Hi, I'd like us to do a new soldering kit for schools and hobby clubs: a little car that follows a black line on white ground by itself. Kids of about ten and up build it with a soldering iron and ordinary hand tools, and afterwards they should be able to see why it works. So no programming and no computer, at any stage. The clubs already have tracks made with 15 mm black tape, on flat tables and floors indoors. Plan on 100,000 kits a year.

The finished car has to drop into the clubs' storage trays, which have pockets 120 mm long, 100 wide and 60 high. It should weigh no more than 120 g without cells. It runs on AA cells that the buyer supplies, 13.5 to 14.5 mm thick and up to 50.5 long. Any make has to fit, change without tools, and stay in when a child turns the car over to look underneath. Along the line I'd like 5 to 20 cm/s, so they can watch it correct itself. The wheels should go on by hand and stay on when somebody picks the car up by one of them. And somebody will hold a wheel still with the power on: ten seconds of that mustn't damage anything.

We're a kit maker with a small plastics and wire shop. Our moulds can have slides, but we can't force an undercut off a core. Apart from packing, we only have hands for one small sub-assembly per kit; the buyer does the rest.

---

**What the brief comes down to**

Two cells of about 25 g on a 120 g car make 170 g, or 1.7 N. That is small, so strength matters in only a few places: the wheels' fit, the drives' mounting and the grip on the cells. The harder demands are a held wheel, cells that vary by 1 mm in thickness, and a 15 mm line that the sensors must straddle.

**1. Steer by stopping a wheel**

Two driven wheels, each with its own motor, steer the car with no steering parts. A steered front axle would need a linkage and an actuator that holds an angle.

Each side has a lamp and a photoresistor looking at the ground. A dual comparator weighs the two sides against each other, and its two outputs disagree, so one motor runs at a time. The sensor that meets the line stops its own side, and the other wheel swings the car back. A microcontroller could steer more smoothly, but it needs a program and hides the reasoning from the builder. Two trimmers balance the sides instead.

**2. Two cells, laid crosswise**

The comparator needs at least 2 V, so one cell is too few. Two give 3 V, which also suits a stock 1:48 gear motor. The holder is 58 x 31.4 mm. Between the resistors at x = 40.5 (measured from the nose) and the chip socket at x = 79.9 there is under 40 mm. A lengthwise holder needs 58 there, and a third bay would need 46.

**3. The circuit board is the chassis**

A separate ABS plate of 104 x 72 x 2 mm would add 16 g and its own screws, and leave about 4 g of the mass limit. I let the 1.6 mm FR4 board carry everything.

It is 104 long and 72 wide at nose and tail, with a 59 mm waist between the wheels. The rims' inner faces stand 36.15 from the centreline, so a straight 72 board would clear them by only 0.15. The waist still takes the 58 mm holder. The tail widens again at x = 87.5, where its corner passes the tyre by 1.4.

**4. Drives taped below, and the wheel size that follows**

The gear motors hang under the board by a narrow side, motor forward, on foam tape of 30 x 16 x 0.5. Brackets would add two pieces and long screws to the kit.

The board's underside is 31.9 above the ground. Less 0.5 of tape and 11.25 of half gearbox, the axle sits at 20.15, so the wheel is 40.3 over the tyre. At 100 rpm unloaded, a wheel covers 0.21 m/s. With one wheel running at a time, the car averages half of that, about 0.1 m/s.

**5. A screw for a third foot**

An M5 x 30 screw through the nose, clamped by a nut, ends in a dome nut that slides on the ground. The dome nut locks by bottoming on the screw's tip, which fixes the board's top at 30 + 8.5 - 5 = 33.5 with nothing to adjust. A ball castor would need its own screws and a spacer to reach that far.

**6. Sensors just outside the tape**

The photoresistors stand 20.6 apart and are 5.1 wide, which leaves 15.5 between them: 0.25 clear of the tape on each side. They sit 59 mm ahead of the axle, so a small turn moves them well sideways. Each clear LED stands 6.5 ahead of its photoresistor. Both hang on leads of about 10 mm.

**7. Holding cells from 13.5 to 14.5**

Each cell lies in a round bed of 14.5 diameter, and two sprung lips reach over it. With the other cell in place, a 14.0 cell needs 21.0 between that cell's axis and the lip's tip and finds 20.2, so it pushes the lip aside by 0.8. A 13.5 cell needs 20.25 and finds 20.25.

Coil springs of 0.5 wire, 11 long when free, press each cell against an eyelet. The longest cell leaves 3.4 at the tighter end, and the spring is solid at 3.0.

**8. Wheels pushed on by thumb**

The hub takes the motor shaft's two flats over 8 mm. Four small ribs at the socket's inner end each overlap the shaft by 0.12 and crush as the wheel goes on. I estimate a push of about 50 N, 16 N with the loosest parts and 62 N with the tightest; all are to be tested. A screw would be one more loose piece.

Torque at a held wheel cannot exceed 3 V x 0.8 A / 10.5 rad/s = 0.23 N·m. On the flats that is about 12 N/mm² if the whole length bears, and 24 if half does, which ABS stands.

**9. Current at a held wheel**

A held motor takes up to about 0.8 A, far beyond a comparator's output. Each motor therefore has its own PNP transistor, rated 1.5 A and 1 W. A diode across each motor takes the kick when it switches off. The model only reserves places for these, the resistors and the capacitors; the parts and their lead holes are still to be drawn.

**How each piece is made**

- **Board:** drilled, etched with copper on the underside only, masked and routed. Every part has leads, for a beginner's iron.
- **Wheel:** moulded in yellow ABS. Two slides form the tyre's groove; walls stay near 1.5.
- **Holder:** moulded in white ABS. Slides form the end walls' holes. A window through the floor under each lip lets the mould shape the lip's underside, so nothing is forced off a core.
- **Springs:** nickel-plated spring steel, coiled on a wire former from one wire size.
- **Solder tags:** pierced and blanked from 0.4 brass strip.
- **Tape pads:** cut with a steel-rule die from double-sided polyethylene foam.
- **Bought:** gear motors, O-ring tyres of 32 x 3.5, eyelets, screw and nuts, wire and all electronic parts.

**Order of assembly**

At the factory: solder the leads to their tags, then rivet tags and springs into the holder with three eyelets.

The buyer then:
1. Solders the motors' diodes under the board and the other parts on top.
2. Fits the skid screw, its nut and the dome nut.
3. Tapes the holder on, passes its leads down through the relief hole and solders them.
4. Pushes on wheels and tyres, solders the motors' wires, then tapes the drives below.
5. Solders the photoresistors and clear LEDs from below.
6. Plugs in the chip, fits cells and sets the trimmers.

**Check against the brief**

- **Tray pocket 120 x 100 x 60:** met. 104 long, 85.3 over the wheels' bosses, 49.5 high over the thickest cells.
- **120 g without cells:** met, about 100 g.
- **No programming:** met.
- **Follows 15 mm tape:** to be tested. The LEDs end 13.8 above the ground and the photoresistors 19.4. That is high: room light gets in and contrast drops. The builder can solder them lower.
- **5 to 20 cm/s:** the upper limit is met, at 10.5 unloaded. The lower one is to be tested with load and worn cells.
- **Any AA cell fits, without tools:** met for size. The thickest cells push a lip aside by 1.6, so lip life is to be tested.
- **Cells stay in upside down:** missed for the thinnest. A 13.5 cell just clears the lips, and only the spring's pressure holds it. Before release the lips must reach further in, to grip this cell too; how far has to be worked out together with lip life, as the thickest cells will then push them aside by more than 1.6.
- **Wheels on by hand, car lifted by one:** to be tested. The hub's estimated grip is well above 1.7 N, but 62 N for the tightest wheel may be too much for a child's thumb. The drive hangs on tape alone: 1.7 N x 19 mm over a 30 x 16 pad gives about 0.025 N/mm² at its edge, and foam tape creeps. If the push proves too hard, the ribs must bite less than 0.12; if the tape gives, a strap must back it.
- **Wheel held for ten seconds:** to be tested. I estimate 0.65 W in the transistor. The switch is rated 0.5 A a pole, so its two poles must share the current. The drive's tape then takes up to 0.23 N·m, about 0.1 N/mm² at the pad's ends.
- **One sub-assembly, no forced undercuts:** met. Only the holder is put together before packing.
- **100,000 kits a year:** not shown. Mould cavities and cycle times, and the hours for 300,000 eyelets, have to be worked out.
- **Built and understood from age ten:** to be tried with a club. Besides the iron it takes cutters, a cross-head screwdriver and an 8 mm spanner; sensors, chip and motors lie in view.

Still open: there is no fuse and no guard against reversed cells, and a short or a reversed pair could burn a child's fingers. Before release, a resettable fuse that still carries a held motor's 0.8 A must go into the red lead, and the holder must keep a reversed cell from making contact. The model still has the lips at their present reach, and lacks both the fuse and the guard against reversed cells. The switch sits 29 mm behind the axle, so the car tips back unless a finger supports the board.

design.py (build123d, millimetres) builds the pieces and their assembly, and ends with product, the parts list, where each made piece names the folder of its shop programs. Its other words: bodies: what moves as one, the first standing still; joins: how the copies of a body hold; joints: a tree, each at 0 in the pose drawn; holds_by: the pair that keeps a setting, or hand, or load; flexible: thin and springy; rolls: how it runs on the floor; cables: drawn only; order: each copy with the way it comes from, and how far; show: about six seconds of the product at work; set: formed after fitting; along: threaded on before the wire is fixed; yearly: how many are made in a year; spec: the ratings, loads, sizes and flows of such a product.

FILE: design.py
"""Line-following robot car. The nose is at x = 0; the car's right side is +y."""
from math import asin, degrees, radians, sin, sqrt, tan

from build123d import *


SIDES = (1, -1)  # right, left
ON_BASE = (Align.CENTER, Align.CENTER, Align.MIN)
UNDER_TOP = (Align.CENTER, Align.CENTER, Align.MAX)
DRAFT, LEAST_DRAFT, ROOT_R = 1, 0.5, 0.4
LEAN = tan(radians(LEAST_DRAFT))

# Board
BOARD_L, BOARD_W, BOARD_T = 104, 72, 1.6
WAIST_W, WING_X = 59, 87.5
NOSE_R, EAR_R, CORNER_R = 58, 4, 0.5
EAR_Y = BOARD_W / 2 - EAR_R
EAR_X = NOSE_R - sqrt((NOSE_R - EAR_R) ** 2 - EAR_Y**2)

# Places on the board, for the right side; the left side is mirrored
LAMP_AT, SENSOR_AT, CAPACITOR_AT = (5.3, 10), (11.8, 10.3), (7, 17)
LAMP_RESISTOR_AT, RUN_RESISTOR_AT = (14.2, 21), (17.5, 21)
SENSE_RESISTOR_AT, PULL_UP_AT = (17, 7.8), (21, 7.8)
TRANSISTOR_AT, TRIMMER_AT = (29, 7), (95, 22)
BASE_RESISTOR_X, CHIP_X, SWITCH_X = (35.5, 40.5), 85, 99.7
MOTOR_PADS_AT, DIODE_AT, SUPPLY_PADS_AT, WIRE_PITCH = (38, 7.2), (38.5, 10.3), (94.5, 31.5), 3.7  # all clear of the holder and the gearboxes
RELIEF_AT, RELIEF_D = (90, 28.5), 2.5  # the battery leads pass down through it to their pads
PIN_PITCH, LEAD_HOLE, TRIMMER_HOLE, LEAD_D, LEAD_STUB = 2.54, 0.9, 1, 0.5, 0.8

# Skid: an M5 x 30 screw and an ISO 4032 nut clamp the board; a dome nut locks by bottoming on the tip.
# The screw's head and the dome nut have trade sizes, smaller than the standards'.
SKID_X, SKID_D, SKID_L, SKID_HOLE = 8.5, 5, 30, 5.5
HEAD_D, HEAD_H, SKID_PITCH = 8.5, 2.8, 0.8
NUT_FLATS = 8
NUT_H = 4.7
DOME_H, DOME_D, DOME_HEX_H, DOME_THREAD = 8.5, 7, 3.5, 5
BOARD_TOP = SKID_L + DOME_H - DOME_THREAD
BOARD_Z = BOARD_TOP - BOARD_T

# Foam tape
TAPE_T, TAPE_R = 0.5, 1
MOTOR_TAPE, HOLDER_TAPE = (30, 16), (22, 52)

# TT gear motor, about its axle; the shaft points to -y and the motor to -x
AXLE_X, MOTOR_Y = 71, 19.6
GEARBOX_FRONT, GEARBOX_REAR, GEARBOX_H, GEARBOX_W, GEARBOX_R = -25.8, 11.3, 22.5, 18.8, 5
COLLAR_FRONT, COLLAR_W = -37, 17.4
CAN_FRONT, CAN_D, CAN_W = -46, 20.2, 15.1
CAN_VENT, CAN_VENT_Z = (5.4, 1), 4.2
CAP_FRONT, BEARING_D, BEARING_L, CAP_GROOVE = -50.8, 9.6, 3, (3.5, 1.5)
HOOK_X, HOOK_L, HOOK_H, HOOK_OUT, HOOK_BARB = -32.5, 2.4, 4.4, 2.2, 1.2
STRAP_END, STRAP_H, STRAP_T, STRAP_GAP, STRAP_R = -29, 10, 0.9, 1.4, 4
STRAP_EYE, STRAP_EYE_T, STRAP_RING_D, STRAP_HOLE = (9, 11), 1.4, 14, 4
CASE_SCREW_AT, CASE_SCREW_HEAD, CASE_SCREW_SINK, CASE_SCREW_D, CASE_SCREW_L = (-23.5, 5.8), 3.4, 1.5, 2, 16
MOUNT_AT, MOUNT_D, DOWEL_AT, DOWEL_D = (-20.5, 8.75), 3, (-23.5, 9.2), 1.8
PEG_X, PEG_D, PEG_H, LUG_X, LUG_D, LUG_T = -11, 4, 1.8, 14.3, 5.4, 3
CAN_SEAT = GEARBOX_FRONT - 1
TAB_X, TAB_Z, TAB_OUT = CAN_FRONT + 0.2, 6, 2.5
SHAFT_D, SHAFT_FLATS, SHAFT_OUT, SHAFT_HOLE = 5.4, 3.7, 9, 1.8
SHAFT_TIP = GEARBOX_W / 2 + SHAFT_OUT
AXLE_Z = BOARD_Z - TAPE_T - GEARBOX_H / 2

# Wheel and tyre, about the tyre's middle plane; +z is outward
TRACK = 76.5
TYRE_CORD = 3.4  # an O-ring 32 x 3.5 as fitted: the groove's root of 33.5 stretches it by 5 %
TYRE_R = AXLE_Z - TYRE_CORD / 2
RIM_D, RIM_W, RIM_BORE, WEB_T = 36.2, 4.2, 30.5, 1.5
RIB_T, BOSS_PITCH, BOSS_D, BOSS_HOLE, BOSS_TOP, CENTRE_BOSS_D = 1.2, 5, 3.8, 1.9, 4.4, 5.4
HUB_D, HUB_GRIP, HUB_PLAY, HUB_LEAD = 8.4, 8, 0.1, 0.4
CRUSH_R, CRUSH_L, CRUSH_PITCH, CRUSH_BITE = 0.3, 2.5, 2.4, 0.12  # ribs in the hub that a thumb's push crushes
SHAFT_SEAT = MOTOR_Y + SHAFT_TIP - TRACK / 2
HUB_SHOULDER = SHAFT_SEAT + WEB_T
WHEEL_TURN = 28

# Holder for two AA cells (IEC R6: 13.5 to 14.5 x 50.5), about the middle of its underside
HOLDER_X, HOLDER_L, HOLDER_H = 60.5, 58, 13
CELL_D, CELL_PITCH = 14.5, 14.6
FLOOR_T, SIDE_T, END_T, END_R = 1, 1.1, 1.4, 4
SIDE_H, RIDGE_H = 5.3, 4.4
LIP_Y, LIP_L, LIP_T, LIP_SLOPE, LIP_ROOT_R = 14, 14, 0.9, 4, 2.5
WINDOW_L = 20
LIP_TIP = (4.8, 5.3)  # from the cell's axis; on its way past the other cell, a cell of 14 springs it aside by 0.8, with 7 N
EYELET_HOLE, EYELET_SINK_D, EYELET_SINK = 2.6, 4.6, 0.3
WIRE_HOLE, WIRE_HOLE_X, WIRE_HOLE_Z, FLOOR_SLOT = 2.8, 3.8, 3.9, (6, 1.2)
KEEL_GROOVE, BILGE_GROOVE, GROOVE_L = (7, 3.2, 48), ((11.5, 0), (14.3, 0), (14.2, 2.8), (13.7, 2.8)), 55
CELL_Z = FLOOR_T + CELL_D / 2
BAY_X, BAY_Y = (CELL_PITCH + CELL_D) / 2, HOLDER_L / 2 - END_T
HOLDER_W = 2 * (BAY_X + SIDE_T + CELL_Z * LEAN)
HOLDER_Z = BOARD_TOP + TAPE_T

# Contacts, about their axis; z = 0 is their seat
SPRING_WIRE, SPRING_EYE_R, SPRING_FOOT_R, SPRING_TIP_R = 0.5, 1.6, 4.1, 3.2
SPRING_PITCH, SPRING_HALF_TURNS = 3.5, 6
EYELET_D, EYELET_BORE, EYELET_FLANGE_D, EYELET_FLANGE_H, EYELET_RIM_T, EYELET_SLOPE = 2.5, 2, 5.4, 0.8, 0.1, 35
PETALS, PETAL_D, PETAL_T, PETAL_GAP = 4, 4.2, 0.25, 0.6
EYELET_GRIP = SPRING_WIRE + END_T - EYELET_SINK
TAG_W, TAG_L, TAG_T, TAG_EYE, TAG_TURN = 3.7, 5.3, 0.4, 1, -51  # its eye lies over the wire's hole

# Switch, trimmers, sensors and chip, about their seat on the board
SWITCH_W, SWITCH_H, SWITCH_BASE_H, SWITCH_ROWS, SWITCH_PITCH, SWITCH_COVER_T = 8.5, 8.2, 4.4, 5, 2.5, 0.7
SKIRT_W, SKIRT_Z, SKIRT_WINDOW, SKIRT_WINDOW_AT, STEM_ROOM = 6.4, 0.4, (1.6, 2.2), (2.5, 3.3), 4.8
STEM_W, STEM_SHOULDER, STEM_TIP_W, STEM_TOP, STEM_TRAVEL, STEM_LATCH = 3.6, 11, 2.5, 14.5, 2.5, 1.5
TRIMMER_W, TRIMMER_L, TRIMMER_STAND, TRIMMER_T, TRIMMER_FOOT = 6.4, 7, 3, 2.3, 1
ROTOR_D, ROTOR_T, ROTOR_STUB = 6.2, 2, 2.4
TRIMMER_PINS = [(-2.5, -2), (0, 3), (2.5, -2)]
LAMP_D, LAMP_H, LAMP_FLANGE_D, LAMP_FLANGE_T, LAMP_DROP = 5, 8.6, 5.8, 1, 9.5
SENSOR_D, SENSOR_W, SENSOR_T, SENSOR_PITCH, SENSOR_DROP = 5.1, 4.3, 2, 3.4, 10.5
SOCKET_W, SOCKET_H, CHIP_L, CHIP_W, CHIP_T = 10.2, 4.3, 9.4, 6.4, 3.2  # DIP-8
CHIP_ROWS, CHIP_PIN, CHIP_PIN_L, CHIP_SHOULDER, SOCKET_TIGHT = 7.62, (0.5, 0.25), 3, 1.5, 0.04
CHIP_PINS = [Pos(k * PIN_PITCH, side * CHIP_ROWS / 2) * Rot(Z=90 - 90 * side) for side in SIDES for k in (-1.5, -0.5, 0.5, 1.5)]
WIRE_D, LEAD_BOW, LEAD_HEIGHT, LEAD_LANE, LEAD_LOOP = 1, 9, 2.5, 1.8, 3


def mirrored(at):
    return [(at[0], side * at[1]) for side in SIDES]


def seat(bay, side):
    """A contact's place on an end wall's inner face, in the holder."""
    return Pos(bay * CELL_PITCH / 2, side * BAY_Y, CELL_Z) * Rot(X=90 * side)


def make_board():
    ear, nose = Vector(EAR_X, EAR_Y), Vector(NOSE_R, 0)
    neck_y = WAIST_W / 2 + EAR_R
    neck = Vector(EAR_X + sqrt((2 * EAR_R) ** 2 - (neck_y - EAR_Y) ** 2), neck_y)
    ear_start, waist_start = nose + (ear - nose).normalized() * NOSE_R, (neck.X, WAIST_W / 2)
    with BuildPart() as board:
        with BuildSketch() as outline:
            with BuildLine():
                bow = RadiusArc((0, 0), ear_start, NOSE_R)
                tip = TangentArc(ear_start, (ear + neck) / 2, tangent=bow % 1)
                TangentArc(tip @ 1, waist_start, tangent=tip % 1)
                Polyline(waist_start, (WING_X, WAIST_W / 2), (WING_X, BOARD_W / 2), (BOARD_L, BOARD_W / 2), (BOARD_L, 0))
                mirror(about=Plane.XZ)
            make_face()
            fillet([v for v in outline.vertices() if v.X > AXLE_X and abs(v.Y) > 1], CORNER_R)
            with Locations((SKID_X, 0)):
                Circle(SKID_HOLE / 2, mode=Mode.SUBTRACT)
            with Locations((SWITCH_X, 0)), GridLocations(SWITCH_ROWS, SWITCH_PITCH, 2, 3):
                Circle(LEAD_HOLE / 2, mode=Mode.SUBTRACT)
            with Locations(mirrored(LAMP_AT)), GridLocations(PIN_PITCH, 0, 2, 1):
                Circle(LEAD_HOLE / 2, mode=Mode.SUBTRACT)
            with Locations(mirrored(SENSOR_AT)), GridLocations(0, SENSOR_PITCH, 1, 2):
                Circle(LEAD_HOLE / 2, mode=Mode.SUBTRACT)
            with Locations(mirrored((EAR_X, EAR_Y))), GridLocations(0, PIN_PITCH, 1, 2):
                Circle(LEAD_HOLE / 2, mode=Mode.SUBTRACT)
            with Locations(TRIMMER_PLACES), Locations(TRIMMER_PINS):
                Circle(TRIMMER_HOLE / 2, mode=Mode.SUBTRACT)
            with Locations(RELIEF_AT):
                Circle(RELIEF_D / 2, mode=Mode.SUBTRACT)
            with Locations((CHIP_X, 0)), Locations(CHIP_PINS):
                Circle(LEAD_HOLE / 2, mode=Mode.SUBTRACT)
        extrude(amount=BOARD_T, dir=(0, 0, 1))
    return board.part


def tape(size):
    with BuildPart() as pad:
        with BuildSketch():
            RectangleRounded(*size, TAPE_R)
        extrude(amount=TAPE_T)
    return pad.part


def make_motor_tape():
    return tape(MOTOR_TAPE)


def make_holder_tape():
    return tape(HOLDER_TAPE)


def make_wheel():
    web_top = WEB_T - RIM_W / 2
    bosses = [place.position for ring in (1, 2) for place in PolarLocations(ring * BOSS_PITCH, 4)]
    with BuildPart() as wheel:
        with BuildSketch(Plane.XZ):
            Rectangle(RIM_D / 2, RIM_W, align=(Align.MIN, Align.CENTER))
            with Locations((TYRE_R, 0)):
                Circle(TYRE_CORD / 2, mode=Mode.SUBTRACT)
        revolve(axis=Axis.Z)
        with BuildSketch(Plane.XY.offset(RIM_W / 2)):
            Circle(RIM_BORE / 2)
        extrude(amount=WEB_T - RIM_W, taper=2 * DRAFT, mode=Mode.SUBTRACT)
        fillet(wheel.edges(Select.LAST).sort_by(Axis.Z)[0], ROOT_R)
        # Cross ribs: level with the rim outside, and higher from boss to boss
        for length, top in ((RIM_BORE + 1, RIM_W / 2), (4 * BOSS_PITCH, BOSS_TOP - 0.5)):
            with BuildSketch(Plane.XY.offset(web_top)):
                with PolarLocations(0, 2, angular_range=180):
                    Rectangle(length, RIB_T)
            extrude(amount=top - web_top, taper=LEAST_DRAFT)
        with BuildSketch(Plane.XY.offset(web_top)):
            Circle(CENTRE_BOSS_D / 2)
            with Locations(bosses):
                Circle(BOSS_D / 2)
        extrude(amount=BOSS_TOP - web_top, taper=DRAFT)
        with BuildSketch(Plane.XY.offset(web_top)):
            Circle(HUB_D / 2)
        extrude(amount=HUB_SHOULDER - web_top, taper=DRAFT)
        with BuildSketch(Plane.XY.offset(BOSS_TOP)):
            with Locations(bosses):
                Circle(BOSS_HOLE / 2)
        extrude(amount=web_top - BOSS_TOP, taper=LEAST_DRAFT, mode=Mode.SUBTRACT)
        with BuildSketch(Plane.XY.offset(BOSS_TOP)):
            Circle(BOSS_HOLE / 2)
        extrude(amount=SHAFT_SEAT - BOSS_TOP, taper=LEAST_DRAFT, mode=Mode.SUBTRACT)
        # Hub for the TT shaft, 5.4 with flats 3.7 apart: the flats drive it, and two crush ribs on each keep it on
        with BuildSketch(Plane.XY.offset(-RIM_W / 2)):
            Circle(HUB_D / 2)
        extrude(amount=SHAFT_SEAT - HUB_GRIP + RIM_W / 2, taper=DRAFT)
        fillet(wheel.edges(Select.LAST).filter_by(GeomType.CIRCLE).sort_by(Axis.Z)[-1], ROOT_R)
        with BuildSketch(Plane.XY.offset(SHAFT_SEAT)):
            Circle((SHAFT_D + HUB_PLAY) / 2)
            Rectangle(SHAFT_FLATS + HUB_PLAY, HUB_D, mode=Mode.INTERSECT)
        extrude(amount=-HUB_GRIP, taper=-LEAST_DRAFT, mode=Mode.SUBTRACT)
        chamfer(wheel.faces().sort_by(Axis.Z)[0].inner_wires()[0].edges(), HUB_LEAD)
        with Locations((0, 0, SHAFT_SEAT)), GridLocations(SHAFT_FLATS + 2 * (CRUSH_R - CRUSH_BITE), CRUSH_PITCH, 2, 2):
            Cylinder(CRUSH_R, CRUSH_L, align=UNDER_TOP)
            with Locations((0, 0, -CRUSH_L)):
                Cone(CRUSH_R / 2, CRUSH_R, 1, align=UNDER_TOP)
    return wheel.part


def lip_arc(thick_at_root=0, thick_at_tip=0):
    """From the cell's middle height up to the lip's tip, in the holder's cross-section."""
    tip = Vector(CELL_PITCH / 2, CELL_Z) + Vector(LIP_TIP) + Vector(LIP_TIP).normalized() * thick_at_tip
    return TangentArc((BAY_X + thick_at_root, CELL_Z), tip, tangent=(-LEAN, 1))


def lip_outline():
    """A lip and the strip of wall that it stands on, seen from the side."""
    with BuildSketch() as side:
        Trapezoid(WINDOW_L, SIDE_H, 90 - LIP_SLOPE, align=(Align.CENTER, Align.MIN))
        with Locations((0, SIDE_H)):
            Trapezoid(LIP_L, HOLDER_H, 90 - LIP_SLOPE, align=(Align.CENTER, Align.MIN))
        fillet(side.vertices().group_by(Axis.Y)[1].sort_by(Axis.X)[1:3], LIP_ROOT_R)
    return Plane.YZ * side.sketch


def lip():
    """A side wall's thin upper part, which curls over the cell."""
    with BuildPart() as curl:
        with BuildSketch(Plane.XZ):
            with BuildLine():
                inner, outer = lip_arc(), lip_arc(SIDE_T, LIP_T)
                Line(inner @ 1, outer @ 1)
                Polyline(inner @ 0, (BAY_X, 0), (HOLDER_W / 2, 0), outer @ 0)
            make_face()
        extrude(amount=WINDOW_L, both=True)
        extrude(lip_outline(), HOLDER_W, both=True, mode=Mode.INTERSECT)
    return curl.part


def lip_window():
    # The room under a lip is open through the floor, so that the mould can form it
    with BuildPart() as window:
        with BuildSketch(Plane.XZ):
            with BuildLine():
                arc = lip_arc()
                tip = arc @ 1
                Polyline(tip, (tip.X - tip.Y * tan(radians(LIP_SLOPE)), 0), (BAY_X + CELL_Z * LEAN, 0), arc @ 0)
            make_face()
        extrude(amount=WINDOW_L, both=True)
        extrude(lip_outline(), HOLDER_W, both=True, mode=Mode.INTERSECT)
    return window.part


def underside_hollows():
    """The lips' windows, and grooves that keep the walls even under the ridge and the sides."""
    with BuildPart() as hollows:
        with BuildSketch(Plane.XZ):
            Trapezoid(*KEEL_GROOVE, align=(Align.CENTER, Align.MIN))
            Polygon(*BILGE_GROOVE, align=None)
            mirror(about=Plane.YZ)
        extrude(amount=HOLDER_L, both=True)
        with BuildSketch(Plane.YZ):
            Trapezoid(GROOVE_L, SIDE_H, 90 - 2 * DRAFT, align=(Align.CENTER, Align.MIN))
        extrude(amount=HOLDER_W, both=True, mode=Mode.INTERSECT)
        with PolarLocations(0, 2), Locations(mirrored((0, LIP_Y))):
            add(lip_window())
    return hollows.part


def end_wall_holes(side):
    """The sinks are so deep that one eyelet grips wall and contacts at each place."""
    with BuildPart() as holes:
        for bay in SIDES:
            with Locations(seat(bay, side) * Pos(Z=-END_T)):
                Cylinder(EYELET_HOLE / 2, END_T + 0.1, align=ON_BASE)
                Cylinder(EYELET_SINK_D / 2, STACKS.get((bay, side), SPRING_WIRE) + END_T - EYELET_GRIP, align=ON_BASE)
            with Locations(Pos(bay * WIRE_HOLE_X, side * HOLDER_L / 2, WIRE_HOLE_Z) * Rot(X=90 * side)):
                Cylinder(WIRE_HOLE / 2, END_T + 0.1, align=ON_BASE)
    return holes.part


def make_holder():
    with BuildPart() as holder:
        with BuildSketch(Plane.XZ) as end:
            Trapezoid(HOLDER_W, HOLDER_H, 90 - LEAST_DRAFT, align=(Align.CENTER, Align.MIN))
            fillet(end.vertices().group_by(Axis.Y)[-1], END_R)
        extrude(amount=HOLDER_L / 2, both=True)
        # Two round beds, with a ridge between them and low side walls
        with BuildPart(mode=Mode.SUBTRACT):
            with BuildSketch(Plane.XZ):
                with Locations((0, CELL_Z)), GridLocations(CELL_PITCH, 0, 2, 1):
                    Circle(CELL_D / 2)
                for width, level in ((HOLDER_W, SIDE_H), (CELL_PITCH, RIDGE_H)):
                    with Locations((0, level)):
                        Rectangle(width, HOLDER_H, align=(Align.CENTER, Align.MIN))
            extrude(amount=HOLDER_L, both=True)
            with BuildSketch(Plane.YZ):
                with Locations((0, CELL_Z)):
                    Trapezoid(2 * (BAY_Y + CELL_Z * LEAN), 2 * CELL_Z, 90 - LEAST_DRAFT, rotation=180)
            extrude(amount=HOLDER_W, both=True, mode=Mode.INTERSECT)
        with PolarLocations(0, 2), Locations(mirrored((0, LIP_Y))):
            add(lip())
        with BuildSketch():  # slots at the foot of the end walls
            with GridLocations(CELL_PITCH, 2 * (BAY_Y - CELL_Z * LEAN) - FLOOR_SLOT[1], 2, 2):
                Rectangle(*FLOOR_SLOT)
        extrude(amount=RIDGE_H, mode=Mode.SUBTRACT)
        add([underside_hollows(), *map(end_wall_holes, SIDES)], mode=Mode.SUBTRACT)
    return holder.part


# A spring's wire as (angle, radius, pitch) bends and plain lengths: eye, foot, tapered coil, flat tip
COIL = [(180, SPRING_FOOT_R, 0),
        *[(180, round(SPRING_FOOT_R - (SPRING_FOOT_R - SPRING_TIP_R) * k / SPRING_HALF_TURNS, 1), SPRING_PITCH) for k in range(SPRING_HALF_TURNS)],
        *[(135, SPRING_TIP_R, 0)] * 2]
LINK_LEG = sqrt(CELL_PITCH**2 - (SPRING_FOOT_R - SPRING_EYE_R) ** 2)
LINK_TURN = degrees(asin((SPRING_FOOT_R - SPRING_EYE_R) / CELL_PITCH))
EYE = [(135, SPRING_EYE_R, 0)] * 2
END_SPRING = [*EYE, (180, (SPRING_EYE_R + SPRING_FOOT_R) / 2, 0), *COIL]
LINK_SPRING = [*EYE, LINK_LEG, *COIL]
SPRING_START = Vector(SPRING_EYE_R, 0, SPRING_WIRE / 2)


def wire_form(bends, step=15):
    at, heading, points = SPRING_START, Vector(0, 1, 0), [SPRING_START]
    for bend in bends:
        if isinstance(bend, tuple):
            angle, radius, pitch = bend
            for _ in range(angle // step):
                at += heading.rotate(Axis.Z, step / 2) * 2 * radius * sin(radians(step / 2)) + Vector(0, 0, pitch * step / 360)
                heading = heading.rotate(Axis.Z, step)
                points.append(at)
        else:
            points += [at + heading * bend * k / step for k in range(1, step + 1)]
            at = points[-1]
    with BuildPart() as wire:
        with BuildLine() as path:
            Spline(points)
        with BuildSketch(Plane(path.line @ 0, z_dir=path.line % 0)):
            Circle(SPRING_WIRE / 2)
        sweep(path=path.line)
    return wire.part


def make_end_spring():
    return wire_form(END_SPRING)


def make_link_spring():
    """Its long leg joins the two cells in series."""
    return wire_form(LINK_SPRING)


def make_tag():
    """It is soldered to its lead before it goes into the holder."""
    with BuildPart() as tag:
        with BuildSketch():
            with Locations((TAG_L / 2, 0)):
                SlotCenterToCenter(TAG_L, TAG_W)
            Circle(EYELET_HOLE / 2, mode=Mode.SUBTRACT)
            with Locations((TAG_L, 0)):
                Circle(TAG_EYE / 2, mode=Mode.SUBTRACT)
        extrude(amount=TAG_T)
    return tag.part


# Bought units


def make_tyre():
    with BuildPart() as tyre:
        Torus(TYRE_R, TYRE_CORD / 2)
    return tyre.part

def make_eyelet():
    """As set; z = 0 bears on the contact. The domed flange reaches down to the wall, so that a cell's pip slides on to it."""
    with BuildPart() as eyelet:
        with BuildSketch(Plane.XZ):
            with BuildLine():
                rim = Line((EYELET_FLANGE_D / 2, -TAG_T), (EYELET_FLANGE_D / 2, EYELET_RIM_T - TAG_T))
                dome = TangentArc(rim @ 1, (EYELET_BORE / 2, EYELET_FLANGE_H - TAG_T), tangent=(-1, tan(radians(EYELET_SLOPE))))
                Polyline(dome @ 1, (EYELET_BORE / 2, -TAG_T), rim @ 0)
            make_face()
        revolve(axis=Axis.Z)
        with BuildSketch():  # the rim lies over the tag or wire that runs out under it
            SlotCenterPoint((TAG_L / 2, 0), (TAG_L, 0), TAG_W + 0.1)
        extrude(amount=-TAG_T, mode=Mode.SUBTRACT)
        Cylinder(EYELET_D / 2, EYELET_GRIP, align=UNDER_TOP)
        with BuildSketch(Plane.XY.offset(-EYELET_GRIP)):  # its end is split into petals
            Circle(PETAL_D / 2)
            with PolarLocations(PETAL_D / 2, PETALS):
                Rectangle(PETAL_D - EYELET_D, PETAL_GAP, mode=Mode.SUBTRACT)
        extrude(amount=-PETAL_T)
        Hole(EYELET_BORE / 2)
    return eyelet.part


def flatted(diameter, width, start, end):
    """A round body with two flats, along the motor's axis."""
    with BuildPart() as body:
        with BuildSketch(Plane.YZ.offset(start)):
            Circle(diameter / 2)
            Rectangle(width, diameter, mode=Mode.INTERSECT)
        extrude(amount=end - start)
    return body.part


def make_gearbox():
    with BuildPart() as box:
        with BuildSketch(Plane.XZ) as side:
            with Locations((GEARBOX_FRONT, 0)):
                Rectangle(GEARBOX_REAR - GEARBOX_FRONT, GEARBOX_H, align=(Align.MIN, Align.CENTER))
            fillet(side.vertices().group_by(Axis.X)[-1], GEARBOX_R)
        extrude(amount=GEARBOX_W / 2, both=True)
        fillet(box.edges().filter_by(Axis.Y, reverse=True), 0.5)
        add(flatted(GEARBOX_H - 0.1, COLLAR_W, COLLAR_FRONT, GEARBOX_FRONT))
        add(flatted(CAN_D, CAN_W, COLLAR_FRONT, CAN_SEAT), mode=Mode.SUBTRACT)
        with BuildSketch():  # barbed hooks for the strap
            with Locations(mirrored((HOOK_X, (COLLAR_W + HOOK_OUT) / 2))):
                Rectangle(HOOK_L, HOOK_OUT)
            with Locations(mirrored((HOOK_X + HOOK_BARB, (COLLAR_W + STRAP_EYE_T + HOOK_OUT) / 2))):
                Rectangle(HOOK_L, HOOK_OUT - STRAP_EYE_T)
        extrude(amount=HOOK_H / 2, both=True)
        with BuildSketch(Plane.XZ):  # rear lug
            with Locations((GEARBOX_REAR, 0)):
                SlotCenterPoint((0, 0), (LUG_X - GEARBOX_REAR, 0), LUG_D)
        extrude(amount=LUG_T / 2, both=True)
        with BuildSketch(Plane.XZ):
            Circle(SHAFT_D / 2 + 0.1)
            with Locations((LUG_X, 0), *mirrored(MOUNT_AT)):
                Circle(MOUNT_D / 2)
            with Locations(mirrored(CASE_SCREW_AT)):
                Circle(CASE_SCREW_D / 2)
        extrude(amount=GEARBOX_W, both=True, mode=Mode.SUBTRACT)
        with BuildSketch(Plane.XZ.offset(GEARBOX_W / 2)):
            with Locations(mirrored(CASE_SCREW_AT)):
                Circle(CASE_SCREW_HEAD / 2 + 0.1)
            with Locations(mirrored(DOWEL_AT)):
                Circle(DOWEL_D / 2)
        extrude(amount=-CASE_SCREW_SINK, mode=Mode.SUBTRACT)
        with BuildSketch(Plane.XZ.offset(GEARBOX_W / 2)):
            with Locations((PEG_X, 0)):
                Circle(PEG_D / 2)
        extrude(amount=PEG_H)
    return box.part


def cross_recess(span, width, depth):
    """A driver's cross, down from z = 0."""
    with BuildPart() as cross:
        with PolarLocations(0, 2, angular_range=180):
            Box(span, width, depth, align=UNDER_TOP)
        Cone(width / 2, span / 2, depth, align=UNDER_TOP, mode=Mode.INTERSECT)
    return cross.part


def make_case_screw():
    with BuildPart() as screw:
        Cylinder(CASE_SCREW_HEAD / 2, CASE_SCREW_SINK, align=UNDER_TOP)
        fillet(screw.edges().sort_by(Axis.Z)[-1], 0.7)
        Cylinder(CASE_SCREW_D / 2, CASE_SCREW_L, align=UNDER_TOP)
        add(cross_recess(2.4, 0.6, 1), mode=Mode.SUBTRACT)
    return screw.part


def make_motor_can():
    with BuildPart() as can:
        add(flatted(CAN_D, CAN_W, CAN_FRONT, CAN_SEAT))
        fillet(can.edges().filter_by(Axis.X), 1)
        with BuildSketch(Plane.XZ.offset(CAN_W / 2)):  # vents, half under the collar
            with Locations(mirrored((COLLAR_FRONT, CAN_VENT_Z))):
                Rectangle(*CAN_VENT)
        extrude(amount=-0.6, mode=Mode.SUBTRACT)
        with Locations([(TAB_X, CAN_W / 2, side * TAB_Z) for side in SIDES]):  # solder tabs
            Box(0.4, 2 * TAB_OUT, 1.5)
        with BuildSketch(Plane.YZ.offset(CAN_FRONT)):  # rear end of the rotor's shaft
            Circle(1)
        extrude(amount=CAP_FRONT - CAN_FRONT - BEARING_L - 1)
    return can.part


def make_motor_cap():
    with BuildPart() as cap:
        add(flatted(CAN_D, CAN_W, CAP_FRONT, CAN_FRONT))
        fillet(cap.edges().filter_by(Axis.X), 1)
        chamfer(cap.faces().sort_by(Axis.X)[0].edges(), 0.6)
        add(flatted(BEARING_D, BEARING_D - 1, CAP_FRONT - BEARING_L, CAP_FRONT))
        fillet(cap.faces().sort_by(Axis.X)[0].edges(), 0.6)
        with BuildSketch(Plane.YZ.offset(CAN_FRONT)):
            Circle(1)
            with GridLocations(0, CAN_D - CAP_GROOVE[1], 1, 2):  # grooves for the can's tabs
                Rectangle(*CAP_GROOVE)
        extrude(amount=-CAN_D, mode=Mode.SUBTRACT)
    return cap.part


def make_motor_strap():
    front = CAP_FRONT - STRAP_GAP
    with BuildPart() as strap:
        with BuildSketch():
            for grow, mode in ((STRAP_T, Mode.ADD), (0, Mode.SUBTRACT)):
                with Locations((front - grow, 0)):
                    RectangleRounded(-front, COLLAR_W + 2 * grow, STRAP_R + grow, align=(Align.MIN, Align.CENTER), mode=mode)
        extrude(amount=STRAP_RING_D / 2, both=True)
        split(bisect_by=Plane.YZ.offset(STRAP_END - 1), keep=Keep.BOTTOM)
        with BuildSketch(Plane.YZ):  # wider round the bearing
            Rectangle(GEARBOX_H, STRAP_H)
            Circle(STRAP_RING_D / 2)
        extrude(amount=front - 2 * STRAP_T, mode=Mode.INTERSECT)
        with BuildSketch(Plane.XZ.offset(COLLAR_W / 2), Plane.XZ.offset(-COLLAR_W / 2 - STRAP_EYE_T)):  # thicker eyes
            with Locations((STRAP_END, 0)):
                RectangleRounded(*STRAP_EYE, 1, align=(Align.MAX, Align.CENTER))
        extrude(amount=STRAP_EYE_T)
        with Locations([Pos(front + STRAP_R, side * (COLLAR_W / 2 - STRAP_R)) * Rot(Z=side * 120) * Rot(Y=90) for side in SIDES]):
            Cylinder(STRAP_HOLE / 2, 2 * STRAP_R, align=ON_BASE, mode=Mode.SUBTRACT)
        with Locations((HOOK_X + 0.6, 0, 0)):
            Box(HOOK_L + 1.2, GEARBOX_H, HOOK_H + 0.6, mode=Mode.SUBTRACT)
        add(flatted(BEARING_D, BEARING_D - 1, CAP_FRONT - BEARING_L, CAP_FRONT), mode=Mode.SUBTRACT)
    return strap.part


def make_motor_shaft():
    with BuildPart() as shaft:
        with BuildSketch(Plane.XZ):
            Circle(SHAFT_D / 2)
        extrude(amount=GEARBOX_W / 2, both=True)
        with BuildSketch(Plane.XZ):
            Circle(SHAFT_D / 2)
            Rectangle(SHAFT_FLATS, SHAFT_D, mode=Mode.INTERSECT)
        extrude(amount=SHAFT_TIP)
        with Locations(Plane.XZ.offset(SHAFT_TIP)):
            Hole(SHAFT_HOLE / 2, SHAFT_OUT)
    return shaft.part


def make_switch_base():
    with BuildPart() as base:
        Box(SWITCH_W, SWITCH_W, SWITCH_BASE_H, align=ON_BASE)
        add(make_switch_cover(), mode=Mode.SUBTRACT)
        with Locations((0, 0, SWITCH_H - SWITCH_COVER_T - 1 - STEM_TRAVEL)):
            Box(STEM_ROOM, STEM_ROOM, SWITCH_H, align=ON_BASE, mode=Mode.SUBTRACT)
        with GridLocations(SWITCH_ROWS, SWITCH_PITCH, 2, 3):
            Box(0.3, 0.6, BOARD_T + LEAD_STUB, align=UNDER_TOP)
    return base.part


def make_switch_cover():
    with BuildPart() as cover:
        with Locations((0, 0, SWITCH_BASE_H)):
            Box(SWITCH_W, SWITCH_W, SWITCH_H - SWITCH_BASE_H, align=ON_BASE)
        fillet(cover.edges().group_by(Axis.Z)[-1], 0.3)
        # Skirts that snap over two lugs of the base
        with Locations((0, 0, SKIRT_Z)), GridLocations(0, SWITCH_W - SWITCH_COVER_T, 1, 2):
            Box(SKIRT_W, SWITCH_COVER_T, SWITCH_BASE_H, align=ON_BASE)
            with Locations([(side * SKIRT_WINDOW_AT[0], 0, SKIRT_WINDOW_AT[1]) for side in SIDES]):
                Box(SKIRT_WINDOW[0], SWITCH_COVER_T, SKIRT_WINDOW[1], mode=Mode.SUBTRACT)
        Box(STEM_ROOM, STEM_ROOM, SWITCH_H - SWITCH_COVER_T, align=ON_BASE, mode=Mode.SUBTRACT)
        Box(STEM_W + 0.2, STEM_W + 0.2, SWITCH_H, align=ON_BASE, mode=Mode.SUBTRACT)
    return cover.part


def make_switch_stem():
    with BuildPart() as stem:
        with Locations((0, 0, SWITCH_H - SWITCH_COVER_T)):
            Box(STEM_W + 1, STEM_W + 1, 1, align=UNDER_TOP)
            Box(STEM_W, STEM_W, STEM_SHOULDER - SWITCH_H + SWITCH_COVER_T, align=ON_BASE)
        with Locations((0, 0, STEM_SHOULDER)):
            Box(STEM_TIP_W, STEM_TIP_W, STEM_TOP - STEM_SHOULDER, align=ON_BASE)
        chamfer(stem.edges().group_by(Axis.Z)[-1], 0.3)
    return stem.part


def make_trimmer_base():
    with BuildPart() as base:
        with BuildSketch(Plane.XY.offset(TRIMMER_STAND)) as plan:
            Rectangle(TRIMMER_W, TRIMMER_L)
            chamfer(plan.vertices().group_by(Axis.Y)[-1], 1.2)
            Circle(ROTOR_STUB / 2 + 0.05, mode=Mode.SUBTRACT)
        extrude(amount=TRIMMER_T)
        with Locations((0, (TRIMMER_FOOT - TRIMMER_L) / 2, TRIMMER_STAND)), GridLocations(TRIMMER_W - TRIMMER_FOOT, 0, 2, 1):
            Box(TRIMMER_FOOT, TRIMMER_FOOT, TRIMMER_FOOT, align=UNDER_TOP)
    return base.part


def make_trimmer_leg():
    with BuildPart() as leg:
        Box(1.6, 0.3, TRIMMER_STAND, align=ON_BASE)
        Box(0.7, 0.3, BOARD_T + LEAD_STUB, align=UNDER_TOP)
    return leg.part


def make_trimmer_rotor():
    seat = TRIMMER_STAND + TRIMMER_T
    with BuildPart() as rotor:
        with BuildSketch(Plane.XY.offset(seat)):
            Circle(ROTOR_D / 2)
            with Locations((-0.5, 0)):
                Rectangle(ROTOR_D, ROTOR_D, mode=Mode.INTERSECT)
        extrude(amount=ROTOR_T)
        fillet(rotor.edges().group_by(Axis.Z)[-1], 0.3)
        with Locations((0, 0, seat + ROTOR_T)):
            add(cross_recess(4.4, 0.9, 1.5), mode=Mode.SUBTRACT)
        with Locations((0, 0, seat)):
            Cylinder(ROTOR_STUB / 2, TRIMMER_T, align=UNDER_TOP)
        with Locations((0, 0, TRIMMER_STAND)):
            Cylinder(ROTOR_STUB / 2 + 0.5, 0.4, align=UNDER_TOP)
    return rotor.part


def led():
    with BuildPart() as lens:
        with BuildSketch(Plane.XZ) as half:
            Rectangle(LAMP_D / 2, LAMP_H, align=(Align.MIN, Align.MIN))
            fillet(half.vertices().group_by(Axis.X)[-1].sort_by(Axis.Y)[-1], LAMP_D / 2 - 0.01)
            Rectangle(LAMP_FLANGE_D / 2, LAMP_FLANGE_T, align=(Align.MIN, Align.MIN))
        revolve(axis=Axis.Z)
    return lens.part


def make_lamp():
    with BuildPart() as lamp:
        with Locations(Pos(Z=-LAMP_DROP) * Rot(X=180)):
            add(led())
    return lamp.part


def make_run_lamp():
    with BuildPart() as lamp:
        add(led())
        with GridLocations(0, PIN_PITCH, 1, 2):
            Cylinder(LEAD_D / 2, BOARD_T + LEAD_STUB, align=UNDER_TOP)
    return lamp.part


def make_sensor():
    with BuildPart() as sensor:
        with BuildSketch(Plane.XY.offset(-SENSOR_DROP)):
            Circle(SENSOR_D / 2)
            Rectangle(SENSOR_W, SENSOR_D, mode=Mode.INTERSECT)
        extrude(amount=-SENSOR_T)
        fillet(sensor.edges().filter_by(Axis.Z, reverse=True), 0.3)
    return sensor.part


def lead(drop):
    with BuildPart() as wire:
        with Locations((0, 0, BOARD_T)):
            Cylinder(LEAD_D / 2, drop + BOARD_T, align=UNDER_TOP)
    return wire.part


def make_lamp_lead():
    return lead(LAMP_DROP)


def make_sensor_lead():
    return lead(SENSOR_DROP)


def make_socket():
    with BuildPart() as socket:
        Box(SOCKET_W, SOCKET_W, SOCKET_H, align=ON_BASE)
        with Locations((0, 0, SOCKET_H)):
            Box(SOCKET_W, CHIP_W - 2, 1, align=UNDER_TOP, mode=Mode.SUBTRACT)
            with Locations(CHIP_PINS):
                Box(CHIP_PIN[0], CHIP_PIN[1] - SOCKET_TIGHT, CHIP_PIN_L, align=UNDER_TOP, mode=Mode.SUBTRACT)
        with Locations(CHIP_PINS):
            Box(*CHIP_PIN, BOARD_T + LEAD_STUB, align=UNDER_TOP)
    return socket.part


def make_chip():
    with BuildPart() as chip:
        with BuildSketch(Plane.XY.offset(SOCKET_H + CHIP_T / 2)):
            Rectangle(CHIP_L, CHIP_W)
        extrude(amount=CHIP_T / 2, both=True, taper=7)
        with Locations((-CHIP_L / 2, 0, SOCKET_H + CHIP_T)):  # notch at pin 1's end
            Cylinder(0.9, 0.6, align=UNDER_TOP, mode=Mode.SUBTRACT)
    return chip.part


def make_chip_pin():
    """About its hole in the socket; the chip lies toward -y."""
    reach, thick = (CHIP_ROWS - CHIP_W) / 2, CHIP_PIN[1]
    with BuildPart() as pin:
        with BuildSketch(Plane.YZ):
            with BuildLine():
                FilletPolyline((0, SOCKET_H), (0, SOCKET_H + CHIP_T / 2), (-reach, SOCKET_H + CHIP_T / 2), radius=0.3)
            trace(line_width=thick)
        extrude(amount=CHIP_SHOULDER / 2, both=True)
        with Locations((0, 0, SOCKET_H)):
            Box(*CHIP_PIN, CHIP_PIN_L, align=UNDER_TOP)
    return pin.part


def make_skid_screw():
    with BuildPart() as screw:
        Cylinder(HEAD_D / 2, HEAD_H, align=ON_BASE)
        fillet(screw.edges().sort_by(Axis.Z)[-1], 2)
        Cylinder(SKID_D / 2, SKID_L, align=UNDER_TOP)
        with Locations((0, 0, HEAD_H)):
            add(cross_recess(5.4, 1.2, 2.4), mode=Mode.SUBTRACT)
    return screw.part


def hexagon(height):
    with BuildPart() as body:
        with BuildSketch():
            RegularPolygon(NUT_FLATS / 2, 6, major_radius=False)
        extrude(amount=height)
        with BuildSketch(Plane.XZ) as turned:
            Rectangle(NUT_FLATS * 0.6, height, align=(Align.MIN, Align.MIN))
            chamfer(turned.vertices().group_by(Axis.X)[-1], 0.8)
        revolve(axis=Axis.Z, mode=Mode.INTERSECT)
    return body.part


def make_nut():
    with BuildPart() as nut:
        add(hexagon(NUT_H))
        Hole(SKID_D / 2)
    return nut.part


def make_dome_nut():
    with BuildPart() as nut:
        add(hexagon(DOME_HEX_H))
        Cylinder(DOME_D / 2, DOME_H - DOME_D / 2, align=ON_BASE)
        with Locations((0, 0, DOME_H - DOME_D / 2)):
            Sphere(DOME_D / 2)
        Cylinder(SKID_D / 2, DOME_THREAD, align=ON_BASE, mode=Mode.SUBTRACT)
    return nut.part


# Places
TRIMMER_PLACES = [Pos(x, y) * Rot(Z=0 if y > 0 else 180) for x, y in mirrored(TRIMMER_AT)]
TRIMMERS = [Pos(Z=BOARD_TOP) * place for place in TRIMMER_PLACES]
SWITCH, CHIP = Pos(SWITCH_X, 0, BOARD_TOP), Pos(CHIP_X, 0, BOARD_TOP)
LAMPS = [Pos(*at, BOARD_Z) for at in mirrored(LAMP_AT)]
SENSORS = [Pos(*at, BOARD_Z) for at in mirrored(SENSOR_AT)]
MOTORS = [Pos(AXLE_X, side * MOTOR_Y, AXLE_Z) * Rot(X=90 + 90 * side) for side in SIDES]
CASE_SCREWS = [place * Rot(X=90) * Pos(*at, GEARBOX_W / 2) for place in MOTORS for at in mirrored(CASE_SCREW_AT)]
SHAFTS = [place * Rot(Y=WHEEL_TURN) for place in MOTORS]
WHEELS = [place * Pos(Y=MOTOR_Y - TRACK / 2) * Rot(X=90) for place in SHAFTS]
MOTOR_TAPES = [Pos(AXLE_X + (GEARBOX_FRONT + GEARBOX_REAR - GEARBOX_R) / 2, side * MOTOR_Y, BOARD_Z - TAPE_T) for side in SIDES]
HOLDER = Pos(HOLDER_X, 0, HOLDER_Z)
STACKS = {(-1, 1): TAG_T, (1, 1): TAG_T + SPRING_WIRE}  # under the plus and the minus eyelet
TAGS = [HOLDER * seat(-1, 1) * Rot(Z=TAG_TURN), HOLDER * seat(1, 1) * Rot(Z=180 - TAG_TURN)]
MINUS, LINK = HOLDER * seat(1, 1) * Pos(Z=TAG_T), HOLDER * seat(1, -1) * Rot(Z=180 - LINK_TURN)
EYELETS = [TAGS[0] * Pos(Z=TAG_T), MINUS * Pos(Z=SPRING_WIRE), LINK * Pos(Z=SPRING_WIRE)]


def battery_lead(colour, tag, bay):
    """From a tag through the end wall, along the board's edge, down through the relief hole and back up to its pad."""
    eye = (tag * Pos(TAG_L, 0, TAG_T)).position
    relief = Vector(RELIEF_AT[0], RELIEF_AT[1] + bay * RELIEF_D / 4, BOARD_Z + BOARD_T / 2)
    pad = Vector(SUPPLY_PADS_AT[0], SUPPLY_PADS_AT[1] + bay * WIRE_PITCH / 2, BOARD_Z)
    lane_y, lane_z = HOLDER_L / 2 + LEAD_LANE + bay * WIRE_D / 2, BOARD_TOP + LEAD_HEIGHT + bay * WIRE_D
    return {"d": WIRE_D, "finish": f"{colour} plastic", "through": [
        ["chassis", eye, [0, 1, 0]],
        ["chassis", [eye.X, HOLDER_L / 2, eye.Z], [0, 1, 0]],
        ["chassis", [eye.X + LEAD_BOW, lane_y, lane_z], [1, 0, 0]],
        ["chassis", [relief.X - LEAD_LOOP, relief.Y, BOARD_TOP + LEAD_LOOP], [1, 0, 0]],
        ["chassis", relief, [0, 0, -1]],
        ["chassis", (relief + pad) / 2 - Vector(0, 0, LEAD_LOOP), [pad.X - relief.X, pad.Y - relief.Y, 0]],
        ["chassis", pad, [0, 0, 1]]]}


def motor_wire(colour, side, pole):
    # From a motor's tab to its pad, soldered at both ends before the drive is taped on; pole 1 is the plus
    tab = [AXLE_X + TAB_X, side * (MOTOR_Y - CAN_W / 2 - TAB_OUT), AXLE_Z + pole * TAB_Z]
    pad = [MOTOR_PADS_AT[0] - pole * WIRE_PITCH / 2, side * MOTOR_PADS_AT[1], BOARD_Z]
    return {"d": WIRE_D, "finish": f"{colour} plastic", "through": [
        ["chassis", tab, [0.3, -side, 0]],
        ["chassis", [(tab[0] + pad[0]) / 2, pad[1] - side * 2, tab[2]], [1, 0, 0]],
        ["chassis", pad, [0, 0, 1]]]}

if __name__ == "__main__":
    eyelet, tag, wheel, tyre, motor_tape = make_eyelet(), make_tag(), make_wheel(), make_tyre(), make_motor_tape()
    gearbox, case_screw, can, cap = make_gearbox(), make_case_screw(), make_motor_can(), make_motor_cap()
    strap, shaft, chip_pin, run_lamp = make_motor_strap(), make_motor_shaft(), make_chip_pin(), make_run_lamp()
    trimmer, leg, rotor = make_trimmer_base(), make_trimmer_leg(), make_trimmer_rotor()
    lamp, lamp_lead, sensor, sensor_lead = make_lamp(), make_lamp_lead(), make_sensor(), make_sensor_lead()
    assembly = Compound(children=[
        Pos(Z=BOARD_Z) * make_board(),  # Board-1
        Pos(SKID_X, 0, BOARD_TOP) * make_skid_screw(),  # Skid screw-1
        Pos(SKID_X, 0, BOARD_Z - NUT_H) * make_nut(),  # Nut-1
        Pos(SKID_X, 0, DOME_H) * Rot(X=180) * make_dome_nut(),  # Dome nut-1
        Pos(HOLDER_X, 0, BOARD_TOP) * make_holder_tape(),  # Holder tape-1
        HOLDER * make_holder(),  # Holder-1
        *[place * tag for place in TAGS],  # Tag
        MINUS * make_end_spring(),  # End spring-1
        LINK * make_link_spring(),  # Link spring-1
        *[place * eyelet for place in EYELETS],  # Eyelet
        *[place * motor_tape for place in MOTOR_TAPES],  # Motor tape
        *[place * gearbox for place in MOTORS],  # Gearbox
        *[place * case_screw for place in CASE_SCREWS],  # Gearbox screw
        *[place * can for place in MOTORS],  # Motor
        *[place * cap for place in MOTORS],  # Motor cap
        *[place * strap for place in MOTORS],  # Motor strap
        *[place * shaft for place in SHAFTS],  # Motor shaft
        *[place * wheel for place in WHEELS],  # Wheel
        *[place * tyre for place in WHEELS],  # Tyre
        SWITCH * make_switch_base(),  # Switch-1
        SWITCH * make_switch_cover(),  # Switch cover-1
        SWITCH * make_switch_stem(),  # Switch stem-1
        *[place * trimmer for place in TRIMMERS],  # Trimmer
        *[place * Pos(at) * leg for place in TRIMMERS for at in TRIMMER_PINS],  # Trimmer leg
        *[place * rotor for place in TRIMMERS],  # Trimmer rotor
        *[place * lamp for place in LAMPS],  # Clear LED
        *[place * Pos(X=side * PIN_PITCH / 2) * lamp_lead for place in LAMPS for side in SIDES],  # Clear LED lead
        *[place * sensor for place in SENSORS],
        *[place * Pos(Y=side * SENSOR_PITCH / 2) * sensor_lead for place in SENSORS for side in SIDES],
        *[Pos(*at, BOARD_TOP) * run_lamp for at in mirrored((EAR_X, EAR_Y))],  # Red LED
        CHIP * make_socket(),  # Chip socket-1
        CHIP * make_chip(),  # Chip-1
        *[CHIP * place * chip_pin for place in CHIP_PINS],  # Chip pin
    ])

GEAR_MOTOR = "TT gear motor with motor collar and wide strap, 1:48, 3 V 100 rpm 0.15 A, single shaft, suppression capacitor inside"
PUSH_SWITCH = "PCB latching push switch 8.5 x 8.5, two poles, long stem, 50 V 0.5 A a pole"
TRIMMER = "trimmer potentiometer RM-065, 10 k, 0.1 W"
CLEAR_LED = "clear 5 mm LED, red light, 2 V 30 mA, long leads"
PHOTORESISTOR = "photoresistor 5 mm, CdS, 5 to 10 k at 10 lux"
COMPARATOR = "LM393 dual comparator, DIP-8, 2 to 36 V"
CONTACTS = [["Tag-1"], ["Tag-2", "End spring-1"], ["Link spring-1"]]
NAMED_SIDES = [(1, "right", 1), (2, "left", -1)]


def copies(piece, each, unit=1):
    """The names of a piece's copies in the first or second unit."""
    return [f"{piece}-{each * (unit - 1) + k}" for k in range(1, each + 1)]


product = {
    "name": "Line-following robot car",
    "yearly": 100000,
    "pieces": {
        # Sold as a kit without cells: its buyer solders the board and puts the car together
        "Board": {"folder": "board", "material": "FR4", "finish": "#0b6490 plastic"},  # the finish is solder mask
        "Wheel": {"folder": "wheel", "material": "ABS", "finish": "#fdd50a plastic"},
        "Holder": {"folder": "holder", "material": "ABS", "finish": "white plastic"},
        # Both tapes are polyethylene foam with adhesive on each face
        "Holder tape": {"folder": "holder_tape", "material": "foam", "finish": "white plastic"},
        "Motor tape": {"folder": "motor_tape", "material": "foam", "finish": "white plastic"},
        "End spring": {"folder": "end_spring", "material": "spring steel", "finish": "nickel", "flexible": True},
        "Link spring": {"folder": "link_spring", "material": "spring steel", "finish": "nickel", "flexible": True},
        "Tag": {"folder": "tag", "material": "brass C260", "finish": "brass"},
        "Tyre": {"bought": "ORING 32x3.5", "material": "rubber NBR", "finish": "black rubber"},
        "Eyelet": {"bought": "drawn brass eyelet 2.5 x 3.5, domed flange 5.4, scored barrel", "material": "brass", "finish": "brass", "grams": 0.1, "set": True},
        "Skid screw": {"bought": "machine screw M5 x 30, small round head 8.5 x 2.8, cross recess", "material": "steel", "finish": "nickel",
                       "threads": [{"male": True, "d": SKID_D, "pitch": SKID_PITCH, "from": [0, 0, 0], "to": [0, 0, -SKID_L]}]},
        "Nut": {"bought": "ISO4032 M5", "finish": "nickel"},
        "Dome nut": {"bought": "low dome nut M5, 8 across flats, 8.5 high", "material": "steel", "finish": "nickel",
                     "threads": [{"male": False, "d": SKID_D, "pitch": SKID_PITCH, "from": [0, 0, 0], "to": [0, 0, DOME_THREAD]}]},
        # The gears and the rotor inside the gear motor are not drawn
        "Gearbox": {"bought": GEAR_MOTOR, "material": "abs", "finish": "#f0da4e plastic", "grams": 10},
        "Gearbox screw": {"bought": GEAR_MOTOR, "material": "steel", "finish": "nickel", "grams": 0.4},
        "Motor": {"bought": GEAR_MOTOR, "material": "zinc steel", "finish": "zinc steel", "grams": 16},
        "Motor cap": {"bought": GEAR_MOTOR, "material": "nylon", "finish": "black plastic", "grams": 1},
        "Motor strap": {"bought": GEAR_MOTOR, "material": "pc", "finish": "clear", "grams": 0.4, "flexible": True},
        "Motor shaft": {"bought": GEAR_MOTOR, "material": "nylon", "finish": "#f0da4e plastic", "grams": 0.8},
        "Switch": {"bought": PUSH_SWITCH, "material": "pa66", "finish": "black plastic", "grams": 0.5},
        "Switch cover": {"bought": PUSH_SWITCH, "material": "pa66", "finish": "#a4a9b4 plastic", "grams": 0.3},
        "Switch stem": {"bought": PUSH_SWITCH, "material": "pom", "finish": "white plastic", "grams": 0.1},
        "Trimmer": {"bought": TRIMMER, "material": "pa66", "finish": "#1f7fe0 plastic", "grams": 0.15},
        "Trimmer leg": {"bought": TRIMMER, "material": "brass, tinned", "finish": "tinned", "grams": 0.02},
        "Trimmer rotor": {"bought": TRIMMER, "material": "pa66", "finish": "white plastic", "grams": 0.1},
        "Clear LED": {"bought": CLEAR_LED, "material": "epoxy", "finish": "clear led", "grams": 0.2},
        "Clear LED lead": {"bought": CLEAR_LED, "material": "copper, tinned", "finish": "tinned", "grams": 0.02},
        "Photoresistor": {"bought": PHOTORESISTOR, "material": "ceramic", "finish": "#c98268 plastic", "grams": 0.1},
        "Photoresistor lead": {"bought": PHOTORESISTOR, "material": "copper, tinned", "finish": "tinned", "grams": 0.02},
        "Red LED": {"bought": "red 5 mm LED, 2 V 30 mA", "material": "epoxy", "finish": "red led", "grams": 0.25},
        "Chip socket": {"bought": "DIP-8 socket, 7.62 rows", "material": "pbt", "finish": "black plastic", "grams": 0.5},
        "Chip": {"bought": COMPARATOR, "material": "epoxy", "finish": "black plastic", "grams": 0.4},
        "Chip pin": {"bought": COMPARATOR, "material": "copper, tinned", "finish": "tinned", "grams": 0.01},
    },
    "bodies": {
        "chassis": ["Board-1"],
        "stem": ["Switch stem-1"],
        **{f"{name} wheel": [f"Motor shaft-{n}", f"Wheel-{n}", f"Tyre-{n}"] for n, name, _ in NAMED_SIDES},
        **{f"{name} rotor": [f"Trimmer rotor-{n}"] for n, name, _ in NAMED_SIDES},
    },
    "joins": [
        # Each glue join is the tape's own adhesive, pressed on by hand
        ["Holder tape-1", "Board-1", "glue"],
        ["Holder-1", "Holder tape-1", "glue"],
        *[[f"Eyelet-{n}", piece, "stake"] for n, contacts in enumerate(CONTACTS, 1) for piece in ("Holder-1", *contacts)],
        *[[part, "Board-1", "solder"] for part in ("Switch-1", "Chip socket-1", "Red LED-1", "Red LED-2")],
        *[[pin, "Chip socket-1", "press"] for pin in copies("Chip pin", 8)],  # the socket's spring contacts grip them
        *[[wire, "Board-1", "solder"] for wire in copies("Trimmer leg", 6) + copies("Clear LED lead", 4) + copies("Photoresistor lead", 4)],
        *[[f"Motor tape-{n}", piece, "glue"] for n in (1, 2) for piece in ("Board-1", f"Gearbox-{n}")],
        *[[f"Wheel-{n}", f"Motor shaft-{n}", "press"] for n in (1, 2)],
        *[[f"Wheel-{n}", f"Tyre-{n}", "press"] for n in (1, 2)],  # stretched over the rim into its groove
    ],
    "joints": [
        # A heart cam inside latches the stem; it is pressed with a finger under the board, or the car tips back
        {"name": "switch", "type": "slide", "on": "chassis", "moves": "stem", "at": [SWITCH_X, 0, BOARD_TOP + STEM_TOP],
         "axis": [0, 0, -1], "range": [0, STEM_TRAVEL], "holds_by": ["Switch stem-1", "Switch-1"]},
        *[{"name": f"{name} wheel", "type": "hinge", "on": "chassis", "moves": f"{name} wheel",
           "at": [AXLE_X, side * MOTOR_Y, AXLE_Z], "axis": [0, -1, 0]} for _, name, side in NAMED_SIDES],
        *[{"name": f"{name} trimmer", "type": "hinge", "on": "chassis", "moves": f"{name} rotor",
           "at": TRIMMERS[n - 1].position, "axis": [0, 0, 1], "range": [-105, 105],
           "holds_by": [f"Trimmer rotor-{n}", f"Trimmer-{n}"]} for n, name, _ in NAMED_SIDES],
    ],
    "rolls": {"along": [-1, 0, 0], "wheels": [["right wheel", "Tyre-1"], ["left wheel", "Tyre-2"]]},
    "cables": [
        battery_lead("red", TAGS[0], -1),
        battery_lead("yellow", TAGS[1], 1),
        *[motor_wire(colour, side, pole) for side in SIDES for colour, pole in (("red", 1), ("black", -1))],
    ],
    "order": [
        {"put": ["Board-1"]},
        {"put": ["Chip socket-1", "Red LED-1", "Red LED-2"], "from": [0, 0, 1], "travel": 10},
        {"put": ["Switch-1", "Switch cover-1", "Switch stem-1"], "from": [0, 0, 1], "travel": 10},
        *[{"put": [f"Trimmer-{n}", f"Trimmer rotor-{n}", *copies("Trimmer leg", 3, n)], "from": [0, 0, 1], "travel": 10} for n in (1, 2)],
        {"put": ["Skid screw-1"], "from": [0, 0, 1], "travel": 35},
        {"put": ["Nut-1"], "from": [0, 0, -1], "travel": 35},
        {"put": ["Dome nut-1"], "from": [0, 0, -1], "travel": 10},
        {"group": "holder", "steps": [
            {"put": ["Holder-1"]},
            {"put": ["Tag-1", "Tag-2"], "path": [[0, -3, 0], [0, 0, 20]]},
            {"put": ["End spring-1"], "path": [[0, -10, 0], [0, 0, 20]]},
            {"put": ["Link spring-1"], "path": [[0, 3, 0], [0, 0, 20]]},
            {"put": ["Eyelet-1", "Eyelet-2"], "path": [[0, -18, 0], [0, 0, 20]]},
            {"put": ["Eyelet-3"], "path": [[0, 8, 0], [0, 0, 20]]},
            {"put": ["Holder tape-1"], "from": [0, 0, -1], "travel": 10}]},
        {"put": ["@holder"], "from": [0, 0, 1], "travel": 20},
        {"put": ["Motor tape-1", "Motor tape-2"], "from": [0, 0, -1], "travel": 10},
        *[step for n, name, side in NAMED_SIDES for step in (
            {"group": f"{name} drive", "steps": [
                {"put": [f"{a}-{n}" for a in ("Gearbox", "Motor", "Motor cap", "Motor strap", "Motor shaft")] + copies("Gearbox screw", 2, n)},
                {"put": [f"Wheel-{n}"], "from": [0, side, 0], "travel": 15},
                {"put": [f"Tyre-{n}"], "from": [0, side, 0], "travel": 15}]},
            {"put": [f"@{name} drive"], "from": [0, 0, -1], "travel": 40})],
        *[{"put": [f"{a}-{n}", *copies(f"{a} lead", 2, n)], "from": [0, 0, -1], "travel": 25} for a in ("Photoresistor", "Clear LED") for n in (1, 2)],
        {"put": ["Chip-1", *copies("Chip pin", 8)], "from": [0, 0, 1], "travel": 10},
    ],
    "show": [
        {"move": {"switch": STEM_TRAVEL}, "seconds": 0.5},
        {"move": {"switch": STEM_LATCH}, "light": True, "seconds": 0.4},
        {"move": {"right trimmer": 60, "left trimmer": -60}, "seconds": 1},
        {"move": {"roll": 260}, "seconds": 4, "steady": True},
    ],
    "spec": {"volts": 3, "size": [BOARD_L, None, None], "grams": 100},
}
